Subject: Hire craft for our racing tracks

Hello,

We rent drones at racing tracks and need a ready-built FPV racing quadcopter in the 5-inch class. We would take 2,000 a year. Our customers are keen but clumsy: they hit gates, and the craft goes out again an hour later. It should sit in the middle of the market: not a throwaway toy, nor a works racer.

We supply the propellers (130 mm across, 5 mm bore), the 6-cell packs (22.2 V, 1.2 Ah, up to 220 g, XT60 plug) and the video set (53 g). Its main unit is 44 x 38 x 14.5 mm, is also the radio receiver, and draws 9.6 W at 7.4 to 17.6 V through a connector rated at 1 A. It has two antennas. The camera body is 21 mm square with M2 side screws, and pilots set its tilt by hand from 0 to 45 degrees. Our spare motors have an M5 shaft and four M3 holes on a 16 mm circle. Our spare flight boards have M3 mountings on a 30.5 mm square.

Each propeller must be able to pull 17 N. A heat lasts two minutes. Without pack, video set and propellers the craft should weigh no more than 350 g. With propellers on and the pack off, it must lie in a case compartment 330 mm square and 60 mm deep.

A knock of 100 N, up or down at any motor, must not leave the frame bent. When something does break, our counter staff should replace that item alone within half an hour, using hex keys and a soldering iron. Flying is outdoors on dry days, over grass and dust, at 0 to 35 °C.

We understand you have what any drone builder has: electronics assembly, moulding, printing, composite and metal cutting, turning, and the usual catalogue suppliers.

Regards,
Fleet manager

---

**What the hire desk asks for**

In flight the craft carries a 220 g pack, 53 g of video set and about 20 g of propellers and nuts. With a 307 g airframe that makes 600 g, or 1.5 N a propeller in a hover. Full thrust is 17 N each. The 100 N knock sizes the frame, and it also shakes what the frame carries: 100 N / 0.6 kg is 167 m/s², so the video set pulls with 9 N and the pack with 37 N.

**Four 130 mm propellers round one body**

The motors stand 144 mm apart across and 164 mm apart lengthwise. Neighbouring discs clear by 14 mm and 34 mm. A square of 144 mm would be more compact, but its blade tips would pass 0.5 mm from the axes of the body's corner posts and cut into whatever is mounted there. A square of 164 mm clears them, but lengthens the arm from motor to post from 71 to 79 mm. The stretched layout leaves 1.9 mm between tip and soft sleeve. With propellers on it measures 274 x 294 mm.

**A frame that comes apart at the arm**

A one-piece frame has fewer joints, but one bent corner scraps all of it. I use four separate arms on a 3 mm bottom plate. Each arm is symmetrical about its own centre line, so one spare fits any corner. A second plate over the arms would clamp them too, at the cost of height and mass. Instead, press nuts sit in each arm's upper face, and two M3 screws from below pull plate and arm together.

The arm is 5 mm thick and 7.5 mm wide at the waist. Its weakest section is at the outer screw, 70.8 mm from the motor, where it has flared to 9.8 mm but carries the nut's bore. The section modulus there is about 24 mm³. Full thrust gives 17 x 70.8 / 24 = 50 MPa, and the knock gives 295 MPa. A 3 mm arm would reach 100 x 63 / 11.25 = 560 MPa in its plain waist and stay bent.

**Aluminium against carbon**

Carbon laminate is the usual choice. The arms and plates hold 34 cm³, so 7075-T6 costs 34 x (2.8 - 1.6) = 41 g over laminate. I accept that within the 350 g limit. A bent aluminium arm shows on a flat table at the hire desk, while a laminate can split inside, and a broken end leaves no splinters. The price is that aluminium takes a set from about 170 N, where carbon would spring back. Arms and plates are milled from sheet, all with flat faces.

**Seventeen newtons a propeller**

I estimate 17.7 N at 30,000 rpm for 0.18 N m. A motor of 1750 rpm/V runs free at 38,850 rpm on 22.2 V, so it needs no gearing. It gives 5.5 mN m an ampere, so the propeller takes 0.18 / 0.0055 = 33 A. The speed controller has four channels of 40 A.

The motors are bought whole and balanced, with a 22 x 7.5 mm stator and two 4 x 9 x 4 mm bearings. An M3 screw and washer under the lower bearing hold the rotor down against the thrust. Four M3 x 8 screws pass through the arm and reach 3 mm into the 3.5 mm motor foot. The arm's outer lobes reach 5 mm beyond the motor bell, so a flat gate that gets past the propeller meets them before the bell.

**Boards, video unit and camera in 27 mm**

The speed controller lies below the flight controller on the 30.5 mm pattern, both on silicone grommets. The motion sensor has its own small board on 2 mm foam. The stack's tallest piece, the video unit's socket, ends 17.35 mm above the bottom plate. Above it come 0.45 mm of air, the 14.5 mm video unit and 0.3 mm of tape. That sets the 27 mm standoffs, turned from 6061-T6, which carry the 2 mm top plate.

The flight controller feeds the video unit at 10 V. At 9.6 W that is 0.96 A, just inside the connector's 1 A; 8 V would need 1.2 A. The supply must therefore never fall below 9.6 V, which allows its 10 V a tolerance of 4%.

The camera tilts up into a notch 21.6 mm wide in the top plate. Two TPU cheeks hold it, gripping the front standoffs. A TPU holder on the rear standoffs stops the video unit, presses it up against its tapes and cradles the capacitor. Two TPU mounts on the rear stack posts carry the antennas clear of the metal. Moulding suits these soft shapes at 2,000 to 4,000 of each a year.

**Leads that survive a crash**

Three 20 AWG leads run from each motor along the arm under cloth tape, pass outside the standoff and rise into plated holes at the speed controller's edge. The 12 AWG battery leads and the 470 µF capacitor are tied to the holder's saddle, so a pull on the plug doesn't reach the solder. An 8-way cable joins the boards. The pack hangs under the bottom plate in a 20 mm strap, against a rubber pad that stands 2.35 mm proud of the screw heads.

**Building and mending**

Nuts go into the arms and the arms onto the plate. Stack screws, posts and antenna mounts follow, then pad, strap and motors. The speed controller is lowered over the twelve stripped motor leads, which are soldered from above. Then come the flight controller, standoffs, soft mounts and top plate.

To change an arm, undo four motor screws, slit the tape and take out two screws from below. On the rear right arm the buzzer's tie is cut as well. The motor stays on its leads, and the top plate holds the loose standoff. The pad leaves every arm screw uncovered. A new motor needs three joints resoldered, through a 4.6 mm gap between the boards.

**Where it stands**

Besides the tests in the list, the model below doesn't yet settle three points, the tools for repair, the load on the battery plug and the proof of the motor stop; all three hold up its release.

- Compartment 330 x 330 x 60 mm: met, at 274 x 294 x 47 mm over the shafts.
- 350 g: met on an estimate of 307 g, to be weighed.
- 17 N a propeller: to be tested; the estimate has little margin. Its 0.18 N m is above the motor's lasting 0.13 N m, so full thrust is for bursts.
- 100 N knock: the arm holds, at 295 MPa against about 500. The bottom plate sees 100 x 82 / 36 = 228 MPa in bending, with twist on top that I haven't worked out. To be tested.
- Two-minute heat: 1.2 Ah allows a mean of 36 A, against an estimated 5 A in a hover. To be flown.
- Pack plug, motor and board patterns: met, with an XT60, an M5 shaft for the 5 mm bore, four M3 holes on a 16 mm circle and M3 mountings on a 30.5 mm square.
- Video unit: it fits, but with only 0.45 mm of air over its socket. The flight controller floats on its grommets and may touch the unit in a hard knock; to be tested.
- Camera tilt: the frame leaves room from 0 to 45°. Near 0° a camera body 21 mm deep would touch the cable between the boards, which has to be pressed back; to be tested, as is whether the cheeks hold a tilt set by hand.
- Repair with hex keys and a soldering iron alone: missed. The boards' nuts need a 5.5 mm spanner, the propellers' nuts an 8 mm one, and tape and ties a knife. The half hour is to be timed. A question to the hire desk: may both spanners and a knife lie at the counter, as the M5 shafts it asks for need a nut in any case?
- Dust, grass and 0 to 35 °C: to be tested. Windings and boards are open, so damp grass is a risk.
- 2,000 a year at a middle price: the processes suit the number; not costed.

Four weak spots remain. All motors at their lasting torque draw 4 x 24 A x 2/3 duty = 64 A, a little over the plug's lasting 60 A, until the pack is empty in about a minute. Full thrust takes over 100 A in bursts (4 x 0.18 N m x 3,142 rad/s / 22.2 V, before losses), and the motors' peak of 40 A each up to 160 A. The model has no current limit yet; one must be set once the plug's heating is measured. The speed controller lies outside the propellers' wash with no heat spreader; I estimate a 45 K rise over a whole pack at lasting torque in the wind of flight, so 80 °C on a 35 °C day. That has to be measured, and a spreader added if its parts can't bear the result. There is no fuse or switch, so pulling the plug is the only isolation. That brings a hand close to the blades, so the motors' stop on a disarm command and on loss of the radio link must be tested before any craft is hired out. And 1.9 mm between blade tip and sleeve is little if a standoff gets bent; the knock test must show how much of it is left.

design.py (build123d, millimetres) builds the pieces and their assembly, and ends with product, the parts list, where each made piece names the folder of its shop programs. Its other words: bodies: what moves as one, the first standing still; joins: how the copies of a body hold; joints: a tree, each at 0 in the pose drawn; cables: drawn only; order: each copy with the way it comes from, and how far; show: about six seconds of the product at work; beside: lies by the product; yearly: how many are made in a year; spec: the ratings, loads, sizes and flows of such a product; drives: what moves each axis; balances: it walks, flies, swims or balances. Part 1 of 2:

FILE: design.py
"""Five-inch FPV racing quadcopter, as it leaves the factory: propellers off, no battery and no video set.

The nose points to -y, the craft's left side to +x."""
from math import asin, atan2, cos, degrees, hypot, radians, sin, sqrt, tan

from build123d import *


# ---- Layout
MOTOR_X, MOTOR_Y = 72, 82
STANDOFF_X, STANDOFF_Y = 14.25, 41
STACK = 30.5 / 2  # standard 30.5 x 30.5 M3 board pattern
CORNERS = [(-1, 1), (-1, -1), (1, 1), (1, -1)]  # motors 1 to 4
ROTORS = ["rear right", "front right", "rear left", "front left"]
SPIN = [-1, 1, 1, -1]  # seen from above, 1 is anticlockwise
SPOKE_ANGLES = [52, 50, 34, 13]
ARM_ANGLE = degrees(atan2(MOTOR_Y - STANDOFF_Y, MOTOR_X - STANDOFF_X))
M3_CLEAR = 3.2

# ---- Frame; lengths along an arm count inward from its motor
ARM_T, ARM_W, EDGE_BREAK = 5, 7.5, 0.4
ARM_LENGTH = MOTOR_X / cos(radians(ARM_ANGLE))  # to the centre line
OUTER_SCREW = hypot(MOTOR_X - STANDOFF_X, MOTOR_Y - STANDOFF_Y)
INNER_SCREW = OUTER_SCREW + 10
SEAM_GAP, ROOT_FLARE, ROOT_R = 0.2, 71.5, 26
ROOT_CORNER_R = 2.5  # the motor leads pass this corner
TIP_FLARE, TIP_FLARE_R = 15, 12
LONG_LOBE, LOBE_ANGLE, LOBE_W, LOBE_R = 18.8, 43, 5.6, 2.6
SHORT_LOBE, SHORT_LOBE_ANGLE = 14.8, 122
SIDE_NOTCH, END_NOTCH, NOTCH_R = 5.4, 6.6, 3.5
MOTOR_PCD, SHAFT_CLEAR = 16, 6.5  # standard 16 x 16 M3 motor pattern
NUT_FLANGE_D, NUT_FLANGE_T = 5.6, 0.6
NUT_SHANK_D, NUT_SHANK_L, NUT_BORE_DEPTH, NUT_KNURL = 4.2, 3, 3.3, 0.1  # the knurl bites by this much on diameter
PLATE_T, PLATE_TIP, PLATE_TIP_W, PLATE_HOLLOW_R = 3, 62, 8.6, 30
PLATE_W, PLATE_SHOULDER_Y, WAIST_X, WAIST_Y = 38, 19, 11.5, 24
PLATE_WINDOW = (14, 20)
TOP_T, TOP_EDGE, TOP_HOLLOW = 2, 3.3, 2.8
CAMERA_NOTCH_W, CAMERA_NOTCH_Y, CAMERA_NOTCH_R = 21.6, -21.5, 5  # a 21.1 camera tilts up into it, to 45 degrees
SLOTS, SLOT_L, SLOT_W, SLOT_PITCH, SLOT_MID_Y = 7, 21.5, 1.5, 7, 10.4
STANDOFF_D, STANDOFF_L = 5, 27
KNURL_TEETH, KNURL_DEPTH = 30, 0.1  # straight knurl of 0.5 pitch
STANDOFF_THREAD, STANDOFF_DRILL = 7, 9.5

# ---- Strap and pad
STRAP_W, STRAP_T, STRAP_REACH = 20, 1, 32
BUCKLE_W, BUCKLE_WIRE = 6.4, 1.6
PAD, PAD_R = (22, 60, 4), 4

# ---- Heights
PLATE_Z = 2 * STRAP_T + PAD[2]
ARM_Z = PLATE_Z + PLATE_T
MOTOR_Z = ARM_Z + ARM_T
STANDOFF_Z = MOTOR_Z + NUT_FLANGE_T
TOP_Z = STANDOFF_Z + STANDOFF_L

# ---- Motor, a bought 2207.5 outrunner; heights from the top of the arm
FOOT_T, FOOT_R, FOOT_EAR_D, FOOT_HUB_D = 3.5, 2.2, 5.6, 13
TUBE_D, TUBE_TOP, STEP_D = 11, 13.5, 12.2
BEARING_ID, BEARING_OD, BEARING_W = 4, 9, 4  # 684 ZZ
LOWER_BEARING_Z, UPPER_BEARING_Z, BEARING_SHOULDER_D = 2.5, TUBE_TOP - BEARING_W, 8
STATOR_D, STATOR_L, STATOR_Z, TEETH = 22, 7.5, 5.8, 12
TOOTH_W, YOKE_D, SHOE_T, SLOT_MOUTH = 1.6, 13.2, 0.7, 1.3
TURNS, TURN_PITCH, COIL_FROM, COIL_BUILD = 5, 0.62, 6.9, (0.75, 1.4)
AIR_GAP, MAGNETS, MAGNET_W, GLUE = 0.25, 14, 4.2, 0.03
BELL_D, RING_Z, RING_L = 27.2, 5.2, 9
RING_ID = 25.6
RIM_Z, SEAT_Z, SEAT_D, RIM_BEVEL = 16.3, 17.5, 11, 0.7
SPOKES, SPOKE_W, WINDOW_FROM, WINDOW_TO, WINDOW_R = 5, (2.9, 1.9), 6.1, 11.9, 0.4
FLUTE_W, FLUTE_DEPTH, FLUTE_FROM = 0.8, 0.3, 6.4  # along each spoke and out over the rim
BEVEL_Z, BEVEL_ANGLE = 15.6, 30
GRIP_PITCH, GRIP_DEPTH = 1.1, 0.25
BELL_ID, BELL_ROOF, HUB_D, HUB_Z, LIP_H = 24, 15.2, 9, 14.5, 1.5
THREAD_D, SHAFT_TOP, THREAD_L, SHAFT_BORE, SHAFT_TIP = 5, 33, 12.5, 2.5, (0.7, 1.2)  # M5 x 0.8 for a 5 mm propeller bore
SHAFT_BORE_DEPTH, COLLAR_D, LAND_D, LAND_H = 17, 6.6, 5, 0.3
SHAFT_THREAD, SHAFT_DRILL, END_PLAY, SHIM = 4.8, 6.5, 0.15, (3.1, 5, 0.5)
SHAFT_PRESS, RING_PRESS, BEARING_PRESS = 0.03, 0.05, 0.01  # interference on diameter; each seat is bonded as well
JOURNAL_PLAY = 0.015  # the rotor slides out of its bearings
SHAFT_Z = LOWER_BEARING_Z - END_PLAY
SEAM_Z = RING_Z + RING_L
MAGNET_TOP = STATOR_Z + STATOR_L

# ---- Leads on the arms
LEAD_D, LEAD_PITCH, LEAD_H = 1.8, 1.9, 1.0  # 20 AWG silicone
TAIL_END, TAIL_H, SLEEVE_FROM, SLEEVE_TO, SLEEVE_WALL = 12, 1.7, 9.6, 23, 0.6
WRAP_FROM, WRAP_W, WRAP_T = 42, 18, 0.3
LEAD_BEND, LEAD_LOW = 7.6, 2.2  # radius round the standoff; height over the bottom plate
LEAD_RISE = 35  # degrees at which a lead climbs to its hole in the speed controller
LEAD_DIVE, DIVE_ANGLE = (15.6, 27.4), 235  # where the leads drop off the arm's root, and their heading there

# ---- Stack
BOARD_T, BOARD_HOLE, BOARD_R = 1.6, 4, 3
POST_L, SPACER_L, M3_FLATS, M3_NUT_T = 4, 2, 5.5, 2.4
GROMMET_D, GROMMET_LIP = 5.6, 1.3  # the stack nuts squeeze the lips from 1.5
GROMMET_L = BOARD_T + 2 * GROMMET_LIP
ESC_Z = ARM_Z + POST_L + GROMMET_LIP
FC_Z = ESC_Z + GROMMET_L + SPACER_L
ESC_W, ESC_L = 37, 39
ESC_TAB_W, ESC_TAB_END = 22, 24.5
PHASE_PAD_X, PHASE_PITCH = 16.8, 3.9
PHASE_HOLE_D = 1.3  # plated, for a 20 AWG core
PHASE_HOLES = [(side * PHASE_PAD_X, (k - 2.5) * PHASE_PITCH) for side in (-1, 1) for k in range(6)]
BATTERY_PAD_X, BATTERY_PAD_Y, CAP_LEG_X, CAP_LEG_Y, CAP_LEG_HOLE = 7.4, 21, 2.5, 22.5, 1
FC_W, FC_L = 38, 37
IMU_AT, IMU_SIZE, IMU_FOAM_T = (2, -1.5), (13, 12, 0.8), 2
RIBBON_W, RIBBON_T, RIBBON_LAP, RIBBON_PITCH = 7.4, 0.15, 2, 0.9
RIBBON_REACH, RIBBON_ARCH, RIBBON_BEND = 4, 1.3, 0.8  # its lower end lies this far clear of the sensor board
RIBBON_WAYS = ["GND", "GYRO_INT", "GYRO_MOSI", "GYRO_MISO", "GYRO_SCK", "GYRO_CS", "GND", "+3V3"]
LINK_WAYS = ["VBAT", "GND", "CURRENT", "TELEMETRY", "M1", "M2", "M3", "M4"]
SH_WAYS, SH_PITCH, SH_SIZE = 8, 1, (10, 4.25, 2.9)  # JST SM08B-SRSS
GH_SIZE = (10.75, 4.05, 4.25)  # JST SM06B-GHS
LINK_X, SPARE_X, VIDEO_X, PLUG_OUT = -6, 6, 5.5, 2.4
ESC_MOUTH, FC_MOUTH, VIDEO_MOUTH = 0.7 - ESC_L / 2, 0.7 - FC_L / 2, FC_L / 2 - 1.5
SOLDER_HOLES = [(x, 2.54 * (k - 3.5)) for x in (14.7, 17.3) for k in range(8)]
SOLDER_HOLE_D = 0.7
BUZZER_D, BUZZER_L, BUZZER_AT, TIE = 9, 5.5, 54.5, (2.5, 0.9)
BUZZER_PADS = [(-8.4, 16.8), (-5.8, 16.8)]  # plated holes
CAP_D, CAP_L, CAP_Y = 10, 16, 26
CAP_Z = STANDOFF_Z + 0.3 + CAP_D / 2
XT60 = (15.6, 8.1, 7.2)  # width, height, pin pitch
XT60_AT, XT60_TURN, XT60_L, SHEATH_L, BATTERY_LEAD_D = (8.5, 89.5, 22), (-4, 2, -8), 9, 6, 4.2

SLEEVE_D, SLEEVE_L, SLEEVE_GRIP, SLEEVE_Z = 7.8, 13, 0.25, 31  # a fitted propeller passes the sleeves by 1.9
CAMERA_W, CHEEK_T, CHEEK_L, CHEEK_END, PIVOT_Y, PIVOT_D = 21.2, 2.4, 12, 7, 8, 2.2  # 21 mm camera on M2 pivots
HOLDER_Z, HOLDER_WALL, VIDEO_BAY = 24, 2.4, 14.5
SADDLE_Y, SADDLE_WALL, SADDLE_SQUEEZE, FOOT_Y = 25.5, 1.4, 0.3, 32  # the saddle stands this much into the video unit's bay
LEAD_TIE_Y, LEAD_TIE_Z, TIE_NOTCH_Z = 29, 19, 17.2  # the tie round the battery leads, their height there, and its way under the saddle
TUBE_OD, TUBE_ID, TUBE_L, TUBE_ROOT, TUBE_ANGLE, TUBE_H = 6, 3.4, 17, (6.6, -6.4), -25, 4.5
EYE_D, WING, WING_T, WING_R = 8.6, (16, 5.8), 3, 6
EYE_STEP, EYE_RAMP = 1.2, 0.3  # the eye's inner half steps down, clear of the parts under the speed controller
STRIP = (6, 36, 0.3)
BAY_Z = TOP_Z - STRIP[2] - VIDEO_BAY
SADDLE_W = CAP_D - SLEEVE_GRIP + 2 * SADDLE_WALL
BATTERY_LEAD_X = (SADDLE_W + BATTERY_LEAD_D) / 2

# ---- Propeller, a bought 5.1 x 4.3 x 3
PROP_D, PROP_PITCH, BLADES = 130, 109, 3
PROP_HUB_D, PROP_HUB_T, PROP_BORE, PROP_DRAFT = 13, 7, 5.05, 0.6  # the bore centres on an M5 motor shaft
BLADE_EDGE, BLADE_CAMBER = 0.3, 0.035
BLADE_STEEPEST, ROOT_TWIST = 31, 2.6  # full pitch from radius 29 out; further in the blade keeps that angle, then twists flat into the hub by so many degrees a millimetre
# Radius, chord, sweep, height and thickness of the blade's sections; the first four flare into the hub
BLADE_ROWS = [(3, 9, 0, 3.5, 4.6), (6, 9.6, 0, 3.5, 4.6), (7, 9, 0, 3.5, 3.5), (8.2, 9, 0, 3.6, 2.9), (10, 9.8, 0, 3.8, 2.5), (12.5, 11.2, 0, 4, 2.25), (16, 12.8, 0, 4.3, 2.05),
              (21, 14, 0, 4.6, 1.85), (29, 14.5, 0, 4.7, 1.55), (38, 13.3, -0.3, 4.7, 1.3), (47, 11.2, -0.9, 4.7, 1.1), (55, 8.6, -1.7, 4.7, 0.95), (61, 6, -2.5, 4.7, 0.8),
              (PROP_D / 2 - 0.2, 3.5, -3.2, 4.7, 0.6)]
CW_PLACES = [((78, 261, 0), 211), ((127, 315, 0), 34)]
CCW_PLACES = [((78, 261, PROP_HUB_T), 180), ((163, 220, 0), 203)]
NUT_PLACES = [(205, 215 + 11 * k) for k in range(4)]

UP, DOWN = (0, 0, 1), (0, 0, -1)
ON_Z = (Align.CENTER, Align.CENTER, Align.MIN)
UNDER_Z = (Align.CENTER, Align.CENTER, Align.MAX)


def polar(r, angle):
    return r * cos(radians(angle)), r * sin(radians(angle))


def rounded(corners):
    """A face from (x, y, radius) corners."""
    points, stops = [Vector(x, y) for x, y, _ in corners], []
    for k, (point, (_, _, r)) in enumerate(zip(points, corners)):
        back, on = (points[k - 1] - point).normalized(), (points[(k + 1) % len(points)] - point).normalized()
        half = radians(back.get_angle(on)) / 2
        stops.append((point + back * (r / tan(half)), point + (back + on).normalized() * (r / sin(half) - r), point + on * (r / tan(half)), r))
    edges = []
    for k, (start, middle, end, r) in enumerate(stops):
        edges.append(Edge.make_line(stops[k - 1][2], start))
        if r:
            edges.append(Edge.make_three_point_arc(start, middle, end))
    face = Face(Wire(edges))
    return face if face.normal_at().Z > 0 else -face


def about_x(half):
    """Corners and their mirror image in the x axis."""
    return half + [(x, -y, r) for x, y, r in reversed(half) if y]


def about_y(half):
    return half + [(-x, y, r) for x, y, r in reversed(half) if x]


def turned(profile):
    """Adds a body of revolution about z, from (radius, z) points, to the part being built."""
    return revolve(Face(Wire.make_polygon([(r, 0, z) for r, z in profile])), Axis.Z)


def on_arm(inward, aside=0, corner=(1, 1)):
    """Plan position of a point on an arm; aside is positive toward the craft's nose or tail."""
    c, s = polar(1, ARM_ANGLE)
    return corner[0] * (MOTOR_X - inward * c - aside * s), corner[1] * (MOTOR_Y - inward * s + aside * c)


def arm_place(corner, z, inward=0):
    return Location((*on_arm(inward, 0, corner), z), (0, 0, degrees(atan2(corner[1] * sin(radians(ARM_ANGLE)), corner[0] * cos(radians(ARM_ANGLE))))))


def rotor_place(k, z=0):
    return Location((CORNERS[k][0] * MOTOR_X, CORNERS[k][1] * MOTOR_Y, MOTOR_Z + z), (0, 0, SPOKE_ANGLES[k]))


MOTOR_HOLES = [polar(MOTOR_PCD / 2, 45 + 90 * k) for k in range(4)]
STACK_HOLES = [(sx * STACK, sy * STACK) for sx, sy in CORNERS]
OUTER_HOLES = [on_arm(OUTER_SCREW, 0, corner) for corner in CORNERS]
INNER_HOLES = [on_arm(INNER_SCREW, 0, corner) for corner in CORNERS]


# ======================================================================== frame
def make_arm():
    """Motor axis at the origin, x outward. The pointed root meets its neighbour on the centre line."""
    c, s = polar(1, ARM_ANGLE)
    point = ARM_LENGTH - SEAM_GAP / 2 / c
    seam = (point - ROOT_FLARE) * s + ARM_W / 2 * c
    lobe, across = Vector(polar(LONG_LOBE, LOBE_ANGLE)), Vector(polar(LOBE_W / 2, LOBE_ANGLE + 90))
    left, right = lobe + across, lobe - across
    with BuildPart() as arm:
        extrude(rounded(about_x([(-point, 0, 1), (-point + seam * s, seam * c, ROOT_CORNER_R), (-ROOT_FLARE, ARM_W / 2, ROOT_R), (-TIP_FLARE, ARM_W / 2, TIP_FLARE_R),
                                 (*polar(SHORT_LOBE, SHORT_LOBE_ANGLE), LOBE_R), (0, SIDE_NOTCH, NOTCH_R), (left.X, left.Y, LOBE_R),
                                 (right.X, right.Y, LOBE_R), (END_NOTCH, 0, NOTCH_R)])), ARM_T)
        chamfer(arm.edges().group_by(Axis.Z)[-1], EDGE_BREAK)
        with Locations((0, 0, ARM_T)):
            Hole(SHAFT_CLEAR / 2)
            with Locations(*MOTOR_HOLES):
                Hole(M3_CLEAR / 2)
            with Locations((-OUTER_SCREW, 0), (-INNER_SCREW, 0)):
                CounterBoreHole(M3_CLEAR / 2, NUT_SHANK_D / 2, NUT_BORE_DEPTH)
    return arm.part


def make_bottom_plate():
    hollow = on_arm(ARM_LENGTH - PLATE_TIP_W / 2 * tan(radians(ARM_ANGLE)), PLATE_TIP_W / 2)[1]
    quarter = [(0, hollow, PLATE_HOLLOW_R), (*on_arm(PLATE_TIP, PLATE_TIP_W / 2), 1.5), (*on_arm(PLATE_TIP, -PLATE_TIP_W / 2), 1.5),
               (*on_arm(ROOT_FLARE, -PLATE_TIP_W / 2), 14), (WAIST_X, WAIST_Y, 4), (PLATE_W / 2, PLATE_SHOULDER_Y, 3.5)]
    with BuildPart() as plate:
        extrude(rounded(about_y(about_x(quarter))), PLATE_T)
        with BuildSketch():
            RectangleRounded(*PLATE_WINDOW, 4)
            with Locations(*STACK_HOLES, *OUTER_HOLES, *INNER_HOLES):
                Circle(M3_CLEAR / 2)
        extrude(amount=PLATE_T, mode=Mode.SUBTRACT)
    return plate.part


def make_top_plate():
    side, end, notch = STANDOFF_X + TOP_EDGE, STANDOFF_Y + TOP_EDGE, CAMERA_NOTCH_W / 2
    with BuildPart() as plate:
        extrude(rounded(about_y([(0, end - 1.4 * TOP_HOLLOW, 32), (side, end + 0.5 * TOP_HOLLOW, TOP_EDGE), (side, -end, TOP_EDGE), (notch, -end, TOP_EDGE),
                                 (notch, CAMERA_NOTCH_Y, CAMERA_NOTCH_R)])), TOP_T)
        chamfer(plate.edges().group_by(Axis.Z)[-1], EDGE_BREAK)
        with BuildSketch():
            with Locations((0, SLOT_MID_Y)), GridLocations(0, SLOT_PITCH, 1, SLOTS):
                SlotOverall(SLOT_L, SLOT_W)
            with Locations(*OUTER_HOLES):
                Circle(M3_CLEAR / 2)
        extrude(amount=TOP_T, mode=Mode.SUBTRACT)
    return plate.part


def make_standoff():
    with BuildPart() as post:
        Cylinder(STANDOFF_D / 2, STANDOFF_L, align=ON_Z)
        chamfer(post.edges().filter_by(GeomType.CIRCLE), 0.3)
        with BuildSketch(), PolarLocations(STANDOFF_D / 2, KNURL_TEETH, 180 / KNURL_TEETH):
            Rectangle(KNURL_DEPTH * sqrt(2), KNURL_DEPTH * sqrt(2), rotation=45)
        extrude(amount=STANDOFF_L, mode=Mode.SUBTRACT)
        for end in (Plane.XY.offset(STANDOFF_L), -Plane.XY):
            with Locations(end):
                Hole(1.5, STANDOFF_THREAD)
                Hole(1.25, STANDOFF_DRILL)
    return post.part


def make_pad():
    with BuildPart() as pad:
        with BuildSketch():
            RectangleRounded(*PAD[:2], PAD_R)
        extrude(amount=PAD[2])
    return pad.part


# ======================================================================== motor
def make_motor_base():
    """Four tapped ears under a bearing tube; the stator seats on the step."""
    seat, shoulder, tube = (BEARING_OD - BEARING_PRESS) / 2, BEARING_SHOULDER_D / 2, TUBE_D / 2 - GLUE
    with BuildPart() as base:
        with BuildSketch() as foot:
            for angle in (45, 135):
                SlotCenterToCenter(MOTOR_PCD, FOOT_EAR_D, rotation=angle)
            Circle(FOOT_HUB_D / 2)
            fillet([v for v in foot.vertices() if abs(hypot(v.X, v.Y) - FOOT_HUB_D / 2) < 0.01 and min(abs(v.X), abs(v.Y)) > 0.1], FOOT_R)
        extrude(amount=FOOT_T)
        turned([(0, FOOT_T), (STEP_D / 2, FOOT_T), (STEP_D / 2, STATOR_Z), (tube, STATOR_Z), (tube, TUBE_TOP - 0.3), (tube - 0.3, TUBE_TOP), (0, TUBE_TOP)])
        bore = [(0, 0), (seat + 0.3, 0), (seat, 0.3), (seat, LOWER_BEARING_Z + BEARING_W), (shoulder, LOWER_BEARING_Z + BEARING_W), (shoulder, UPPER_BEARING_Z),
                (seat, UPPER_BEARING_Z), (seat, TUBE_TOP - 0.3), (seat + 0.3, TUBE_TOP), (0, TUBE_TOP)]
        revolve(Face(Wire.make_polygon([(r, 0, z) for r, z in bore])), Axis.Z, mode=Mode.SUBTRACT)
        with Locations(*MOTOR_HOLES):
            Hole(1.5)
    return base.part


def make_stator_core():
    with BuildPart() as core:
        with BuildSketch(Plane.XY.offset(STATOR_Z)):
            Circle(STATOR_D / 2)
            Circle(STATOR_D / 2 - SHOE_T, mode=Mode.SUBTRACT)
            with PolarLocations(STATOR_D / 2, TEETH, 180 / TEETH):
                Rectangle(3 * SHOE_T, SLOT_MOUTH, mode=Mode.SUBTRACT)
            with PolarLocations((STATOR_D + YOKE_D - 2 * SHOE_T) / 4, TEETH):
                Rectangle((STATOR_D - YOKE_D) / 2, TOOTH_W)
            Circle(YOKE_D / 2)
            Circle(TUBE_D / 2, mode=Mode.SUBTRACT)
        extrude(amount=STATOR_L)
    return core.part


def make_winding():
    """Twelve coils, the ring of their crossovers, and three phase tails toward -x."""
    middle = STATOR_Z + STATOR_L / 2
    with BuildPart(mode=Mode.PRIVATE) as coil:
        for turn in range(TURNS):
            build = COIL_BUILD[0] + (COIL_BUILD[1] - COIL_BUILD[0]) * turn / (TURNS - 1)
            with BuildPart() as layer:
                with BuildSketch(Plane.YZ.offset(COIL_FROM + turn * TURN_PITCH)), Locations((0, middle)):
                    SlotOverall(STATOR_L + 2 * build, TOOTH_W + 2 * build, rotation=90)
                extrude(amount=TURN_PITCH)
                chamfer(layer.edges().filter_by(Plane.YZ).filter_by(lambda e: abs(e.center().X - COIL_FROM - (turn + 0.5) * TURN_PITCH) > 0.1), 0.2)
        with Locations((0, 0, middle)):
            Box(STATOR_D, TOOTH_W, STATOR_L, mode=Mode.SUBTRACT)
    with BuildPart() as winding:
        with PolarLocations(0, TEETH):
            add(coil.part)
        turned([(COIL_FROM + 0.1, STATOR_Z - 1.7), (COIL_FROM + 1.3, STATOR_Z - 1.7), (COIL_FROM + 1.3, STATOR_Z - 0.6), (COIL_FROM + 0.1, STATOR_Z - 0.6)])
        with Locations(*[(-COIL_FROM - 0.6, k * LEAD_PITCH, TAIL_H) for k in (-1, 0, 1)]):
            Cylinder(0.45, STATOR_Z - 1.4 - TAIL_H, align=ON_Z)
            Cylinder(LEAD_D / 2, TAIL_END - COIL_FROM - 0.6, rotation=(0, -90, 0), align=ON_Z)
    return winding.part


def make_lead_sleeve():
    with BuildPart() as sleeve:
        with BuildSketch(Plane.YZ.offset(-SLEEVE_TO)), Locations((0, TAIL_H)):
            SlotCenterToCenter(2 * LEAD_PITCH, LEAD_D + 2 * SLEEVE_WALL)
            SlotCenterToCenter(2 * LEAD_PITCH, LEAD_D + 0.04, mode=Mode.SUBTRACT)
        extrude(amount=SLEEVE_TO - SLEEVE_FROM)
    return sleeve.part


def window_outline(grow=0):
    """A window between two spokes, about the x axis."""
    half = 180 / SPOKES
    with BuildSketch(mode=Mode.PRIVATE) as window:
        near, far = [polar(r, half - degrees(asin((w / 2 - grow) / r))) for r, w in zip((WINDOW_FROM, WINDOW_TO), SPOKE_W)]
        way = Vector(far) - Vector(near)
        a, b = Vector(near) - way * 0.3, Vector(far) + way
        Polygon((a.X, -a.Y), (b.X, -b.Y), (b.X, b.Y), (a.X, a.Y), align=None)
        Circle(WINDOW_TO + grow, mode=Mode.INTERSECT)
        Circle(WINDOW_FROM - grow, mode=Mode.SUBTRACT)
        fillet(window.vertices(), WINDOW_R + grow)
    return window.face()


def bell_profile():
    """Turned section of the bell: hub, roof, spigot for the flux ring, rim and propeller seat."""
    bore, rim, spigot, lips = THREAD_D / 2, BELL_D / 2, (RING_ID + RING_PRESS) / 2, MAGNET_TOP - LIP_H
    return [(bore, HUB_Z + 0.3), (bore + 0.3, HUB_Z), (HUB_D / 2, HUB_Z), (HUB_D / 2, BELL_ROOF), (BELL_ID / 2, BELL_ROOF),
            (BELL_ID / 2, lips), (spigot - 0.3, lips), (spigot, lips + 0.3), (spigot, SEAM_Z), (rim - 0.2, SEAM_Z), (rim, SEAM_Z + 0.2),
            (rim, RIM_Z - RIM_BEVEL), (rim - RIM_BEVEL, RIM_Z), (SEAT_D / 2, SEAT_Z), (bore, SEAT_Z)]


GRIP_LINES = [k * GRIP_PITCH for k in range(-4, 5)]


def make_bell():
    wall = window_outline().outer_wire()
    rise = SEAT_Z + 0.2 - BEVEL_Z
    with BuildPart(mode=Mode.PRIVATE) as window:
        extrude(Face(wall).moved(Location((0, 0, HUB_Z - 0.2))), BEVEL_Z - HUB_Z + 0.2, dir=(0, 0, 1))
        extrude(Face(wall).moved(Location((0, 0, BEVEL_Z))), rise, dir=(0, 0, 1), taper=-BEVEL_ANGLE)
    rim, slope = BELL_D / 2, (SEAT_Z - RIM_Z) / (BELL_D / 2 - RIM_BEVEL - SEAT_D / 2)
    with BuildPart(mode=Mode.PRIVATE) as flute:
        with BuildSketch(Plane.XZ):
            Polygon((FLUTE_FROM, SEAT_Z), (FLUTE_FROM, SEAT_Z - slope * (FLUTE_FROM - SEAT_D / 2) - FLUTE_DEPTH), (rim - RIM_BEVEL, RIM_Z - FLUTE_DEPTH),
                    (rim + RIM_BEVEL, RIM_Z - FLUTE_DEPTH - 2 * RIM_BEVEL), (rim + RIM_BEVEL, SEAT_Z), align=None)
        extrude(amount=FLUTE_W / 2, both=True)
    with BuildPart() as bell:
        turned(bell_profile())
        with PolarLocations(0, SPOKES, 180 / SPOKES):
            add(window.part, mode=Mode.SUBTRACT)
        with Locations((0, 0, MAGNET_TOP)), PolarLocations(RING_ID / 2, MAGNETS):  # lips that space the magnets and lengthen the spigot
            Box(3, MAGNET_W + 0.1, 2 * LIP_H, align=UNDER_Z, mode=Mode.SUBTRACT)
        with PolarLocations(0, SPOKES):
            add(flute.part, mode=Mode.SUBTRACT)
        for side in (Plane.XZ, Plane.YZ):  # cross-hatch that grips the propeller
            with BuildSketch(side), Locations(*[(at, SEAT_Z) for at in GRIP_LINES]):
                Rectangle(GRIP_DEPTH * sqrt(2), GRIP_DEPTH * sqrt(2), rotation=45)
            extrude(amount=SEAT_D, both=True, mode=Mode.SUBTRACT)
    return bell.part


def ring_profile():
    inner, outer = RING_ID / 2, BELL_D / 2
    return [(inner, RING_Z), (outer, RING_Z), (outer, SEAM_Z), (inner + 0.2, SEAM_Z), (inner, SEAM_Z - 0.2)]


def make_flux_ring():
    with BuildPart() as ring:
        turned(ring_profile())
    return ring.part


def make_magnet():
    with BuildPart() as magnet:
        with BuildSketch(Plane.XY.offset(STATOR_Z)):
            Circle(RING_ID / 2 - GLUE)
            Circle(STATOR_D / 2 + AIR_GAP, mode=Mode.SUBTRACT)
            Rectangle(RING_ID, MAGNET_W, align=(Align.MIN, Align.CENTER), mode=Mode.INTERSECT)
        extrude(amount=STATOR_L)
    return magnet.part


def shaft_profile():
    """Outside of the shaft from the bottom up: journal, land for the inner ring, collar, seat of the bell, M5 stud."""
    journal, seat, stud = (BEARING_ID - JOURNAL_PLAY) / 2, (THREAD_D + SHAFT_PRESS) / 2, THREAD_D / 2
    return [(journal - 0.2, SHAFT_Z), (journal, SHAFT_Z + 0.3), (journal, TUBE_TOP), (LAND_D / 2, TUBE_TOP), (LAND_D / 2, TUBE_TOP + LAND_H),
            (COLLAR_D / 2, TUBE_TOP + LAND_H), (COLLAR_D / 2, HUB_Z), (seat, HUB_Z), (seat, SEAT_Z - 0.2), (stud, SEAT_Z), (stud, SHAFT_TOP - SHAFT_TIP[1]),
            (stud - SHAFT_TIP[0], SHAFT_TOP)]


def make_shaft():
    with BuildPart() as shaft:
        turned([(0, SHAFT_Z), *shaft_profile(), (0, SHAFT_TOP)])
        with Locations((0, 0, SHAFT_TOP)):
            Hole(SHAFT_BORE / 2, SHAFT_BORE_DEPTH)
        with Locations(-Plane.XY.offset(SHAFT_Z)):
            Hole(1.5, SHAFT_THREAD)
            Hole(1.25, SHAFT_DRILL)
    return shaft.part


# ======================================================================== propeller
def naca(x):
    """Thickness of a four-digit NACA section, as a share of its greatest, at x chords behind the nose."""
    return 2.969 * sqrt(x) - 1.26 * x - 3.516 * x ** 2 + 2.843 * x ** 3 - 1.036 * x ** 4


def blade_sections(hand):
    """For each row, points of the camber line from trailing to leading edge, each with its half thickness. Between the flat ends the sections curve round the hub."""
    sections = []
    for row, (r, chord, sweep, height, thick) in enumerate(BLADE_ROWS):
        width, rise = polar(chord, min(degrees(atan2(PROP_PITCH, radians(360) * r)), BLADE_STEEPEST, ROOT_TWIST * r))
        line = []
        for x in [(k / 7) ** 1.8 for k in range(7, -1, -1)]:
            y, camber = hand * (sweep + (0.5 - x) * width), BLADE_CAMBER * chord ** 2 / width * (4 * x * (1 - x) - 0.5)
            out = sqrt(r ** 2 - y ** 2) if 0 < row < len(BLADE_ROWS) - 1 else r
            line.append((Vector(out, y, height + (0.5 - x) * rise + camber), (BLADE_EDGE + (thick * chord / width - BLADE_EDGE) * naca(x)) / 2))
        sections.append(line)
    return sections


def make_propeller(hand):
    """hand 1 lifts when it turns anticlockwise, -1 clockwise. The blades are cambered aerofoils with a round nose, flared into a solid hub."""
    wires = []
    for line in blade_sections(hand):
        upper, lower = [[point + Vector(0, 0, side * t) for point, t in line] for side in (1, -1)]
        steps = list(range(len(line)))
        wires.append(Wire([Edge.make_spline(upper, parameters=steps), Edge.make_line(upper[-1], lower[-1]),
                           Edge.make_spline(lower[::-1], parameters=steps), Edge.make_line(lower[0], upper[0])]))
    lean = PROP_HUB_T * tan(radians(PROP_DRAFT))
    with BuildPart() as propeller:
        Cone(PROP_HUB_D / 2, PROP_HUB_D / 2 - lean, PROP_HUB_T, rotation=(0, 0, 180 / BLADES), align=ON_Z)
        with PolarLocations(0, BLADES):
            add(Solid.make_loft(wires))
        Hole(PROP_BORE / 2)
    return propeller.part


def make_propeller_cw():
    return make_propeller(-1)


def make_propeller_ccw():
    return make_propeller(1)


# ======================================================================== soft mounts
def make_camera_cheek():
    """Sleeve on a front standoff and a cheek behind it; turned over, it serves the other side."""
    with BuildPart() as cheek:
        Cylinder(SLEEVE_D / 2, SLEEVE_L)
        with BuildSketch(Plane.YZ.offset(CAMERA_W / 2 - STANDOFF_X)):
            add(rounded(about_x([(0, SLEEVE_L / 2, 0), (SLEEVE_D / 2, SLEEVE_L / 2, 3), (CHEEK_L, CHEEK_END / 2, 2)])))
            with Locations((PIVOT_Y, 0)):
                Circle(PIVOT_D / 2, mode=Mode.SUBTRACT)
        extrude(amount=CHEEK_T)
        split(bisect_by=Plane.YZ.offset(CAMERA_W / 2 - STANDOFF_X))  # the camera's corners sweep past this flat
        Hole((STANDOFF_D - SLEEVE_GRIP) / 2)
    return cheek.part


def make_video_holder():
    """On the rear standoffs, drawn at its height in the craft and shut in between the top plate and the arms' press nuts.

    Its sleeves stop a 44 x 38 x 14.5 video unit. Its saddle presses the unit up against the tapes, grips the capacitor, and takes the tie round the battery leads.
    """
    front, tie, top, bore = SADDLE_Y - STANDOFF_Y, LEAD_TIE_Y - STANDOFF_Y, BAY_Z + SADDLE_SQUEEZE, CAP_D - SLEEVE_GRIP
    with BuildPart() as holder:
        with BuildSketch(Plane.XY.offset(HOLDER_Z)):
            with GridLocations(2 * STANDOFF_X, 0, 2, 1):
                Circle(SLEEVE_D / 2)
            with GridLocations(2 * STANDOFF_X, 0, 2, 1):
                Circle((STANDOFF_D - SLEEVE_GRIP) / 2, mode=Mode.SUBTRACT)
        extrude(amount=TOP_Z - HOLDER_Z)
        with Locations((0, 0, HOLDER_Z)):
            Box(2 * STANDOFF_X - (SLEEVE_D + STANDOFF_D) / 2, HOLDER_WALL, SLEEVE_L, align=ON_Z)
        with BuildSketch(Plane.YZ):
            foot = FOOT_Y - STANDOFF_Y
            add(rounded([(front, top, 0.5), (front, TIE_NOTCH_Z, 1), (foot, TIE_NOTCH_Z, 0), (foot, STANDOFF_Z, 0), (-HOLDER_WALL, STANDOFF_Z, 0),
                         (-HOLDER_WALL / 2, HOLDER_Z, 0), (0, HOLDER_Z, 0), (0, top, 0)]))
            with Locations((tie, BAY_Z - TIE[1] - 0.1)):
                Rectangle(TIE[0] + 0.3, 2 * TIE[1], align=(Align.CENTER, Align.MIN), mode=Mode.SUBTRACT)
        extrude(amount=SADDLE_W / 2, both=True)
        with BuildSketch(Plane.XZ.offset(-HOLDER_WALL)), Locations((0, CAP_Z - bore / 2 + SLEEVE_GRIP / 2)):
            SlotCenterToCenter(bore, bore, rotation=90)
        extrude(amount=HOLDER_WALL - front, mode=Mode.SUBTRACT)
    return holder.part


def antenna_bore(side, length=TUBE_L + 3):
    """The tube's bore; it runs out through the wing, where the antenna's lead turns in."""
    way = Vector(side * cos(radians(TUBE_ANGLE)), sin(radians(TUBE_ANGLE)))
    return Solid.make_cylinder(TUBE_ID / 2, length, Plane(Vector(side * TUBE_ROOT[0], TUBE_ROOT[1], TUBE_H) - way * 2.5, z_dir=way))


def eye_relief(side, reach=EYE_D):
    """The room over the eye's inner half, in which the speed controller's rear transistors float."""
    with BuildPart(mode=Mode.PRIVATE) as relief:
        with BuildSketch(Plane.XZ.shift_origin((0, 0, TUBE_H))):
            Polygon((0, 0), (-side * reach, 0), (-side * reach, -EYE_STEP), (-side * EYE_RAMP, -EYE_STEP), align=None)
        extrude(amount=reach, both=True)
    return relief.part


def make_antenna_mount(side):
    """A hexagon eye keyed on a rear stack post, a wing, and a tube that holds the antenna clear of the frame."""
    root, way = Vector(*TUBE_ROOT, TUBE_H), Vector(polar(1, TUBE_ANGLE))
    wing_end = root + way * ((WING[0] - root.X) / way.X)
    with BuildPart() as mount:
        Cylinder(EYE_D / 2, TUBE_H, align=ON_Z)
        with BuildSketch(Plane.XY.offset(TUBE_H)):
            add(rounded([(0, EYE_D / 2 - 0.5, 0), (2, -3, 0), (root.X, root.Y, 0), (wing_end.X, wing_end.Y, 0), (*WING, WING_R)]))
        extrude(amount=-WING_T)
        with BuildSketch(Plane(root - way, z_dir=way)):
            Circle(TUBE_OD / 2)
        extrude(amount=TUBE_L + 1)
        add(antenna_bore(1), mode=Mode.SUBTRACT)
        with BuildSketch():
            RegularPolygon((M3_FLATS - SLEEVE_GRIP) / 2, 6, major_radius=False)
        extrude(amount=TUBE_H, mode=Mode.SUBTRACT)
        with Locations((0, 0, TUBE_H)):
            Hole(GROMMET_D / 2 + 0.5, TUBE_H - POST_L)
        add(eye_relief(1), mode=Mode.SUBTRACT)
        if side < 0:
            mirror(about=Plane.YZ, mode=Mode.REPLACE)
    return mount.part


def make_antenna_mount_left():
    return make_antenna_mount(1)


def make_antenna_mount_right():
    return make_antenna_mount(-1)


# ======================================================================== boards
ESC_OUTLINE = about_y([(ESC_W / 2, -ESC_L / 2, BOARD_R), (ESC_W / 2, ESC_L / 2, BOARD_R), (ESC_TAB_W / 2, ESC_L / 2, 1), (ESC_TAB_W / 2, ESC_TAB_END, 1.5)])
FC_OUTLINE = about_y([(FC_W / 2, -FC_L / 2, BOARD_R), (FC_W / 2, FC_L / 2, BOARD_R)])
IMU_OUTLINE = about_y([(IMU_SIZE[0] / 2, -IMU_SIZE[1] / 2, 1), (IMU_SIZE[0] / 2, IMU_SIZE[1] / 2, 1)])


def make_speed_controller():
    with BuildPart() as board:
        extrude(rounded(ESC_OUTLINE), BOARD_T)
        with Locations(*STACK_HOLES):
            Hole(BOARD_HOLE / 2)
        with Locations((0, CAP_LEG_Y)), GridLocations(2 * CAP_LEG_X, 0, 2, 1):
            Hole(CAP_LEG_HOLE / 2)
        with Locations(*PHASE_HOLES):
            Hole(PHASE_HOLE_D / 2)
    return board.part


def make_flight_controller():
    with BuildPart() as board:
        extrude(rounded(FC_OUTLINE), BOARD_T)
        with Locations(*SOLDER_HOLES, *BUZZER_PADS):
            Hole(SOLDER_HOLE_D / 2)
        with Locations(*STACK_HOLES):
            Hole(BOARD_HOLE / 2)
    return board.part


def make_sensor_board():
    with BuildPart() as board:
        extrude(rounded(IMU_OUTLINE), IMU_SIZE[2])
    return board.part


# ======================================================================== bought parts
def make_button_screw(length):
    """ISO 7380 M3."""
    with BuildPart() as screw:
        with BuildSketch(Plane.XZ):
            with BuildLine():
                Polyline((1.3, 1.65), (0, 1.65), (0, -length), (1.15, -length), (1.5, 0.35 - length), (1.5, 0), (2.85, 0), (2.85, 0.25))
                RadiusArc((2.85, 0.25), (1.3, 1.65), -3)
            make_face()
        revolve(axis=Axis.Z)
        with BuildSketch(Plane.XY.offset(1.65)):
            RegularPolygon(1, 6, major_radius=False)
        extrude(amount=-1.1, mode=Mode.SUBTRACT)
    return screw.part


def make_cap_screw(length):
    """ISO 4762 M3."""
    with BuildPart() as screw:
        turned([(0, -length), (1.15, -length), (1.5, 0.35 - length), (1.5, 0), (2.75, 0), (2.75, 2.7), (2.5, 3), (0, 3)])
        with BuildSketch(Plane.XY.offset(3)):
            RegularPolygon(1.25, 6, major_radius=False)
        extrude(amount=-1.6, mode=Mode.SUBTRACT)
    return screw.part


def make_ring(bore, outside, length):
    with BuildPart() as ring:
        Cylinder(outside / 2, length, align=ON_Z)
        Hole(bore / 2)
    return ring.part


def make_hexagon(bore, flats, length):
    with BuildPart() as nut:
        with BuildSketch():
            RegularPolygon(flats / 2, 6, major_radius=False)
            Circle(bore / 2, mode=Mode.SUBTRACT)
        extrude(amount=length)
    return nut.part


def make_lock_nut():
    """ISO 7040 M5."""
    with BuildPart() as nut:
        add(make_hexagon(THREAD_D, 8, 4.7))
        turned([(THREAD_D / 2, 4.7), (3.75, 4.7), (3.2, 6.2), (THREAD_D / 2, 6.2)])
    return nut.part


def make_press_nut():
    knurl = (NUT_SHANK_D + NUT_KNURL) / 2
    with BuildPart() as nut:
        turned([(1.5, -NUT_SHANK_L), (NUT_SHANK_D / 2 - 0.3, -NUT_SHANK_L), (knurl, 0.3 - NUT_SHANK_L), (knurl, 0),
                (NUT_FLANGE_D / 2, 0), (NUT_FLANGE_D / 2, NUT_FLANGE_T), (1.5, NUT_FLANGE_T)])
    return nut.part


def make_grommet():
    lip, neck = GROMMET_D / 2, BOARD_HOLE / 2
    with BuildPart() as grommet:
        turned([(1.5, -GROMMET_LIP), (lip, -GROMMET_LIP), (lip, 0), (neck, 0), (neck, BOARD_T), (lip, BOARD_T), (lip, BOARD_T + GROMMET_LIP), (1.5, BOARD_T + GROMMET_LIP)])
    return grommet.part


def make_block(size):
    with BuildPart() as block:
        Box(*size, align=ON_Z)
    return block.part


def make_strap():
    """Closed round the bottom plate and its pad, its slack drawn to the left side."""
    with BuildPart() as strap:
        with BuildSketch(Plane.XZ):
            for grow, mode in ((STRAP_T, Mode.ADD), (0, Mode.SUBTRACT)):
                left, right, low, high = STRAP_REACH - STRAP_T + grow, -PLATE_W / 2 - 0.2 - grow, STRAP_T - grow, ARM_Z + grow
                bow = (high - low) / 2 - 0.1
                add(rounded([(right, low, 1.2 + grow), (left, low, bow), (left, high, bow), (right, high, 0.4 + grow)]), mode=mode)
            with Locations((-PAD[0] / 2, 1.5 * STRAP_T)):
                Rectangle(PAD[0] + 8, STRAP_T, align=(Align.MIN, Align.CENTER))
        extrude(amount=STRAP_W / 2, both=True)
    return strap.part


def make_buckle():
    """The welded wire eye through which the strap's tail is drawn tight and turned back"""
    across, along = BUCKLE_W - BUCKLE_WIRE, STRAP_W + BUCKLE_WIRE + 1
    with BuildPart() as buckle:
        with BuildSketch(Plane.XZ), Locations((across / 2, BUCKLE_WIRE / 2)):
            Circle(BUCKLE_WIRE / 2)
        sweep(path=rounded(about_y([(across / 2, -along / 2, BUCKLE_WIRE), (across / 2, along / 2, BUCKLE_WIRE)])).outer_wire())
    return buckle.part


def wrap_section(grow):
    top, bundle = LEAD_H + LEAD_D / 2 + 0.05, LEAD_PITCH + LEAD_D / 2
    return rounded(about_y([(ARM_W / 2 + grow, -ARM_T - grow, grow), (ARM_W / 2 + grow, 0.3 + grow / 2, grow), (bundle + 0.2 + grow / 2, top + grow, 0.8 + grow)]))


def make_wrap():
    with BuildPart() as wrap:
        with BuildSketch(Plane.YZ):
            add(wrap_section(WRAP_T))
            add(wrap_section(0), mode=Mode.SUBTRACT)
        extrude(amount=-WRAP_W)
    return wrap.part


def make_socket(size):
    """Side-entry socket; its mouth is at the origin and faces -y."""
    with BuildPart() as socket:
        Box(*size, align=(Align.CENTER, Align.MIN, Align.MIN))
        with Locations((0, 0, 0.5)):
            Box(size[0] - 1.4, size[1] - 1.2, size[2] - 0.9, align=(Align.CENTER, Align.MIN, Align.MIN), mode=Mode.SUBTRACT)
    return socket.part


def make_link_plug():
    """JST SHR-08V, placed as its socket."""
    with BuildPart() as plug:
        with Locations((0, 0, 0.5)):
            Box(SH_SIZE[0] - 1.36, SH_SIZE[1] - 1.2, SH_SIZE[2] - 0.9, align=(Align.CENTER, Align.MIN, Align.MIN))
        with Locations((0, 0, 0.2)):
            Box(SH_SIZE[0], PLUG_OUT, SH_SIZE[2] - 0.3, align=(Align.CENTER, Align.MAX, Align.MIN))
    return plug.part


def ribbon_line():
    """The ribbon's middle, in x and z: from the flight controller up in a slack arch and onto the sensor board; origin under that board's right edge."""
    low, high = RIBBON_T / 2, IMU_FOAM_T + IMU_SIZE[2] + RIBBON_T / 2
    foot = RIBBON_BEND - RIBBON_REACH
    with BuildLine(mode=Mode.PRIVATE) as line:
        FilletPolyline((-RIBBON_REACH - RIBBON_LAP, low), (foot, low), (foot, high + RIBBON_ARCH), (-RIBBON_BEND, high), (RIBBON_LAP, high), radius=RIBBON_BEND)
    return line.wire()


def make_ribbon():
    line = Plane.XZ * ribbon_line()
    with BuildPart() as ribbon:
        with BuildSketch(Plane(line @ 0, x_dir=(0, 1, 0), z_dir=line % 0)):
            Rectangle(RIBBON_W, RIBBON_T)
        sweep(path=line)
    return ribbon.part


def make_capacitor():
    """Lying along y behind the battery tab, its legs bent down into the board; origin on the board between the legs."""
    reach, lift = CAP_Y - CAP_LEG_Y, CAP_Z - ESC_Z - BOARD_T
    with BuildPart() as capacitor:
        with Locations((0, reach, lift)):
            Cylinder(CAP_D / 2, CAP_L, rotation=(-90, 0, 0), align=ON_Z)
        fillet(capacitor.edges().filter_by(GeomType.CIRCLE), 0.6)
        for x in (-CAP_LEG_X, CAP_LEG_X):
            with BuildLine() as leg:
                FilletPolyline((x, 0, -BOARD_T - 0.5), (x, 0, lift), (x, reach + 1, lift), radius=1.2)
            with BuildSketch(Plane((x, 0, -BOARD_T - 0.5))):
                Circle(0.4)
            sweep(path=leg.wire())
    return capacitor.part


def xt60_section(grow):
    w, h = XT60[0] / 2 + grow, XT60[1] / 2 + grow
    return rounded(about_x([(-w, h, 0.8), (w - 2.6, h, 0.8), (w, h - 2.6, 0.8)]))


def make_battery_plug():
    """XT60 male; the leads come from -y."""
    with BuildPart() as plug:
        with BuildSketch(-Plane.XZ):
            add(xt60_section(0))
        extrude(amount=XT60_L, dir=(0, 1, 0))
        with BuildSketch(Plane((0, XT60_L, 0), x_dir=(1, 0, 0), z_dir=(0, 1, 0))):
            add(xt60_section(-0.9))
            with GridLocations(XT60[2], 0, 2, 1):
                Circle(1.75, mode=Mode.SUBTRACT)
        extrude(amount=-7.5, mode=Mode.SUBTRACT)
    return plug.part


def make_plug_sheath():
    with BuildPart() as sheath:
        with BuildSketch(-Plane.XZ):
            add(xt60_section(0))
            with GridLocations(XT60[2], 0, 2, 1):
                Circle(BATTERY_LEAD_D / 2 + 0.1, mode=Mode.SUBTRACT)
        extrude(amount=SHEATH_L, dir=(0, -1, 0))
    return sheath.part


BUZZER_H = LEAD_H + LEAD_D / 2 + 0.05 + WRAP_T + BUZZER_D / 2


def make_buzzer():
    """Lying on the lead wrap, its sound hole toward the motor."""
    with BuildPart() as buzzer:
        with Locations(Plane((0, 0, BUZZER_H), z_dir=(1, 0, 0))):
            Cylinder(BUZZER_D / 2, BUZZER_L, align=UNDER_Z)
            Hole(1, 1)
    return buzzer.part


def make_cable_tie():
    with BuildPart() as tie:
        with BuildSketch(Plane.YZ):
            for grow, mode in ((TIE[1], Mode.ADD), (0, Mode.SUBTRACT)):
                add(rounded(about_y([(ARM_W / 2 + WRAP_T + grow, -ARM_T - WRAP_T - grow, WRAP_T + grow),
                                     (BUZZER_D / 2 + 0.15 + grow, BUZZER_H + BUZZER_D / 2 + grow, BUZZER_D / 2 - 0.1 + grow)])), mode=mode)
        extrude(amount=TIE[0] / 2, both=True)
        with Locations((0, 0, -ARM_T - WRAP_T - 0.2)):
            Box(TIE[0] + 1.6, 4.2, 3.2, align=UNDER_Z)
    return tie.part


def make_lead_tie():
    """Round the saddle, the capacitor and both battery leads, its head on the right side; drawn at its height in the craft"""
    with BuildSketch(mode=Mode.PRIVATE) as bundle:
        with Locations((0, CAP_Z)):
            Circle(CAP_D / 2)
        with Locations((0, LEAD_TIE_Z)), GridLocations(2 * BATTERY_LEAD_X, 0, 2, 1):
            Circle(BATTERY_LEAD_D / 2 + 0.25)
        with Locations((0, BAY_Z - TIE[1] - 0.1)):
            RectangleRounded(SADDLE_W, 2, 0.4, align=(Align.CENTER, Align.MAX))
    with BuildPart() as tie:
        with BuildSketch(Plane.XZ):
            inside = make_hull(bundle.edges())
            offset(amount=TIE[1])
            add(inside, mode=Mode.SUBTRACT)
        extrude(amount=TIE[0] / 2, both=True)
        with Locations((-BATTERY_LEAD_X - BATTERY_LEAD_D / 2 - 0.4, 0, LEAD_TIE_Z + 1)):
            Box(3.2, TIE[0] + 1.6, 4.2, align=(Align.MAX, Align.CENTER, Align.CENTER))
    return tie.part


# ======================================================================== cables
ESC_LINK = Location((LINK_X, ESC_MOUTH, ESC_Z + BOARD_T))
FC_LINK = Location((LINK_X, FC_MOUTH, FC_Z + BOARD_T))
BATTERY_PLUG = Location(XT60_AT, XT60_TURN)
BUZZER_PLACE = arm_place(CORNERS[0], MOTOR_Z, BUZZER_AT)


def cable(d, finish, points):
    return {"d": d, "finish": finish, "through": [["frame", list(at), list(way)] for at, way in points]}


def motor_lead(corner, lane):
    """Along the arm, round the standoff, in under the speed controller and up to a plated hole near its edge. Lane 1 lies nearest the standoff."""
    aside, inward = lane * LEAD_PITCH, polar(1, 180 + ARM_ANGLE)
    high, low = MOTOR_Z + LEAD_H, ARM_Z + LEAD_LOW
    bend_x, bend_y = on_arm(WRAP_FROM + WRAP_W, -LEAD_BEND)
    inner_x, pad_y = STACK - EYE_D / 2 - LEAD_D / 2 - 0.2 - LEAD_PITCH - aside, (1.5 - lane) * PHASE_PITCH
    curl = STACK - inner_x
    path = [(*on_arm(TAIL_END, aside), MOTOR_Z + TAIL_H, *inward, 0), (*on_arm(SLEEVE_TO + 1, aside), MOTOR_Z + TAIL_H, *inward, 0),
            (*on_arm(WRAP_FROM - 5, aside), high, *inward, 0), (*on_arm(WRAP_FROM + WRAP_W, aside), high, *inward, 0),
            (bend_x - LEAD_BEND - aside, bend_y, high, 0, -1, 0),
            (*tuple(Vector(LEAD_DIVE) + Vector(polar(aside, DIVE_ANGLE - 90)))[:2], (high + low) / 2 + 0.1, *polar(1, DIVE_ANGLE), -0.25),
            (inner_x, STACK, low, 0, -1, 0),
            (*tuple(Vector(STACK, pad_y + curl) + Vector(polar(curl, DIVE_ANGLE)))[:2], low + 0.3, *polar(1, DIVE_ANGLE + 90), 0.13),
            (PHASE_PAD_X, pad_y, ESC_Z - LEAD_D / 2, 1, 0.2, tan(radians(LEAD_RISE)))]
    sx, sy = corner
    return cable(LEAD_D, "black rubber", [((sx * x, sy * y, z), (sx * dx, sy * dy, dz)) for x, y, z, dx, dy, dz in path])


def lead_core(hole):
    """The stripped end of a motor lead, soldered into its hole from above and clipped."""
    return cable(PHASE_HOLE_D - 0.2, "tin", [((*hole, ESC_Z - LEAD_D / 2), UP), ((*hole, ESC_Z + BOARD_T + 1), UP)])

def battery_lead(side, finish):
    """From its land along the saddle's flank, through the tie and under the holder's wall."""
    pin, sheath = [(BATTERY_PLUG * Location((side * XT60[2] / 2, y, 0))).position for y in (0, -SHEATH_L - 1)]
    way, x = (pin - sheath).normalized(), side * BATTERY_LEAD_X
    return cable(BATTERY_LEAD_D, finish, [((x, BATTERY_PAD_Y - 1, ESC_Z + BOARD_T + BATTERY_LEAD_D / 2), (0, 1, 0)), ((x, LEAD_TIE_Y, LEAD_TIE_Z), (0, 1, 0.2)),
                                          ((x, STANDOFF_Y, HOLDER_Z - BATTERY_LEAD_D / 2 - 0.4), (0, 1, 0.1)), (sheath, way), (pin, way)])


def link_wire(way):
    low, high = [(socket * Location(((way - (SH_WAYS - 1) / 2) * SH_PITCH, -PLUG_OUT, SH_SIZE[2] / 2))).position for socket in (ESC_LINK, FC_LINK)]
    return cable(0.8, "black rubber", [(low, (0, -1, 0)), ((low + high) / 2 + Vector(0, (low.Z - high.Z) / 2, 0), (0, 0, 1)), (high, (0, 1, 0))])


def ribbon_conductor(way):
    line = Location((IMU_AT[0] - IMU_SIZE[0] / 2, IMU_AT[1] + (way - (len(RIBBON_WAYS) - 1) / 2) * RIBBON_PITCH, FC_Z + BOARD_T), (90, 0, 0)) * ribbon_line()
    return cable(RIBBON_T, "copper", [(line @ (k / 16), line % (k / 16)) for k in range(17)])


def buzzer_wire(k):
    start = (BUZZER_PLACE * Location((-BUZZER_L, 1.2 - 2.4 * k, BUZZER_H))).position
    x, y = BUZZER_PADS[k]
    return cable(0.9, "black rubber", [(start, polar(1, -ARM_ANGLE) + (0,)), ((-STANDOFF_X - 5.6 + 1.2 * k, STANDOFF_Y, start.Z + 1.2 - 2.4 * k), (0, -1, 0)),
                                       ((x - 7, y + 12, FC_Z + 3.5), (0.6, -1, 0.15)), ((x - 0.5, y + 3.5, FC_Z + BOARD_T + 3.3), (0.3, -1, 0)), ((x, y, FC_Z + BOARD_T), (0, 0, -1))])


if __name__ == "__main__":
    arm, press_nut, standoff, cheek = make_arm(), make_press_nut(), make_standoff(), make_camera_cheek()
    base, core, winding, lead_sleeve = make_motor_base(), make_stator_core(), make_winding(), make_lead_sleeve()
    bell, flux_ring, magnet, shaft = make_bell(), make_flux_ring(), make_magnet(), make_shaft()
    outer_ring, inner_ring, shim = make_ring(5.8, BEARING_OD, BEARING_W), make_ring(BEARING_ID, 5.6, BEARING_W), make_ring(*SHIM)
    screw, cap_screw = {length: make_button_screw(length) for length in (4, 6, 8, 14, 20)}, make_cap_screw(8)
    post, spacer, stack_nut, grommet = make_hexagon(3, M3_FLATS, POST_L), make_ring(M3_CLEAR, 5.5, SPACER_L), make_hexagon(3, M3_FLATS, M3_NUT_T), make_grommet()
    sh_socket, link_plug, wrap, strip = make_socket(SH_SIZE), make_link_plug(), make_wrap(), make_block(STRIP)
    cw, ccw, lock_nut = make_propeller_cw(), make_propeller_ccw(), make_lock_nut()
    from_below = Rotation(180, 0, 0)
    stators = [arm_place(corner, MOTOR_Z) for corner in CORNERS]
    assembly = Compound(children=[
        Location((0, 0, PLATE_Z)) * make_bottom_plate(),  # Bottom plate-1
        *[arm_place(corner, ARM_Z) * arm for corner in CORNERS],  # Arm
        *[Location((*at, MOTOR_Z)) * press_nut for at in INNER_HOLES + OUTER_HOLES],  # Press nut
        *[Location((*at, PLATE_Z)) * from_below * screw[8] for at in INNER_HOLES],  # Arm screw
        *[Location((*at, PLATE_Z)) * from_below * screw[14] for at in OUTER_HOLES],  # Standoff screw
        *[Location((*at, STANDOFF_Z)) * standoff for at in OUTER_HOLES],  # Standoff
        Location((0, 0, TOP_Z)) * make_top_plate(),  # Top plate-1
        *[Location((*at, TOP_Z + TOP_T)) * screw[6] for at in OUTER_HOLES],  # Top screw
        *[Location((side * STANDOFF_X, 16, TOP_Z - STRIP[2])) * strip for side in (-1, 1)],  # Adhesive strip
        *[Location((side * STANDOFF_X, -STANDOFF_Y, SLEEVE_Z), (0, 90 - 90 * side, 0)) * cheek for side in (-1, 1)],  # Camera cheek
        Location((0, STANDOFF_Y, 0)) * make_video_holder(),  # Video unit holder-1
        Location((STACK, STACK, ARM_Z)) * make_antenna_mount_left(),  # Left antenna mount-1
        Location((-STACK, STACK, ARM_Z)) * make_antenna_mount_right(),  # Right antenna mount-1
        Location((0, 0, PLATE_Z - PAD[2])) * make_pad(),  # Battery pad-1
        Location() * make_strap(),  # Battery strap-1
        Location((-(PAD[0] + BUCKLE_W) / 2 - 0.3, 0, STRAP_T)) * make_buckle(),  # Strap buckle-1
        *[place * base for place in stators],  # Motor base
        *[place * Location((*at, -ARM_T)) * from_below * cap_screw for place in stators for at in MOTOR_HOLES],  # Motor screw
        *[place * core for place in stators],  # Stator core
        *[place * winding for place in stators],  # Stator winding
        *[place * lead_sleeve for place in stators],  # Lead sleeve
        *[place * Location((0, 0, z)) * outer_ring for place in stators for z in (LOWER_BEARING_Z, UPPER_BEARING_Z)],  # Bearing outer ring
        *[rotor_place(k, z) * inner_ring for k in range(4) for z in (LOWER_BEARING_Z, UPPER_BEARING_Z)],  # Bearing inner ring
        *[rotor_place(k) * shaft for k in range(4)],  # Motor shaft
        *[rotor_place(k) * bell for k in range(4)],  # Rotor bell
        *[rotor_place(k) * flux_ring for k in range(4)],  # Flux ring
        *[rotor_place(k) * Rotation(0, 0, n * 360 / MAGNETS) * magnet for k in range(4) for n in range(MAGNETS)],  # Rotor magnet
        *[rotor_place(k, SHAFT_Z - SHIM[2]) * shim for k in range(4)],  # Shaft washer
        *[rotor_place(k, SHAFT_Z - SHIM[2]) * from_below * screw[4] for k in range(4)],  # Shaft screw
        *[arm_place(corner, MOTOR_Z, WRAP_FROM) * wrap for corner in CORNERS],  # Lead wrap
        *[Location((*at, PLATE_Z)) * from_below * screw[20] for at in STACK_HOLES],  # Stack screw
        *[Location((*at, ARM_Z)) * post for at in STACK_HOLES],  # Stack post
        *[Location((*at, z)) * grommet for z in (ESC_Z, FC_Z) for at in STACK_HOLES],  # Grommet
        *[Location((*at, FC_Z - GROMMET_LIP - SPACER_L)) * spacer for at in STACK_HOLES],  # Stack spacer
        *[Location((*at, FC_Z + BOARD_T + GROMMET_LIP)) * stack_nut for at in STACK_HOLES],  # Stack nut
        Location((0, 0, ESC_Z)) * make_speed_controller(),  # Speed controller-1
        Location((0, 0, FC_Z)) * make_flight_controller(),  # Flight controller-1
        Location((*IMU_AT, FC_Z + BOARD_T)) * make_block((IMU_SIZE[0] - 5, IMU_SIZE[1] - 1, IMU_FOAM_T)),  # Sensor foam-1
        Location((*IMU_AT, FC_Z + BOARD_T + IMU_FOAM_T)) * make_sensor_board(),  # Sensor board-1
        Location((IMU_AT[0] - IMU_SIZE[0] / 2, IMU_AT[1], FC_Z + BOARD_T)) * make_ribbon(),  # Sensor ribbon-1
        *[place * sh_socket for place in (ESC_LINK, FC_LINK, Location((SPARE_X, FC_MOUTH, FC_Z + BOARD_T)))],  # Signal socket
        *[place * link_plug for place in (ESC_LINK, FC_LINK)],  # Signal plug
        Location((VIDEO_X, VIDEO_MOUTH, FC_Z + BOARD_T), (0, 0, 180)) * make_socket(GH_SIZE),  # Video socket-1
        Location((0, CAP_LEG_Y, ESC_Z + BOARD_T)) * make_capacitor(),  # Capacitor-1
        BATTERY_PLUG * make_battery_plug(),  # Battery plug-1
        BATTERY_PLUG * make_plug_sheath(),  # Plug sheath-1
        BUZZER_PLACE * make_buzzer(),  # Buzzer-1
        BUZZER_PLACE * Location((-BUZZER_L / 2, 0, 0)) * make_cable_tie(),  # Cable tie-1
        Location((0, LEAD_TIE_Y, 0)) * make_lead_tie(),  # Battery lead tie-1
        *[Location(at, (0, 0, angle)) * cw for at, angle in CW_PLACES],  # Clockwise propeller
        *[Location(at, (0, 0, angle)) * ccw for at, angle in CCW_PLACES],  # Anticlockwise propeller
        *[Location((*at, 0)) * lock_nut for at in NUT_PLACES],  # Propeller nut
    ])


def copies(name, count, k=0):
    """The k-th set of so many copies of a piece."""
    return [f"{name}-{k * count + n + 1}" for n in range(count)]


def one(name, k):
    return f"{name}-{k + 1}"


def put(names, way=None, travel=0, **more):
    return {"put": [names] if isinstance(names, str) else names, **({"from": list(way), "travel": travel} if way else {}), **more}


def thread(d, pitch, start, end, male=False):
    return {"male": male, "d": d, "pitch": pitch, "from": list(start), "to": list(end)}
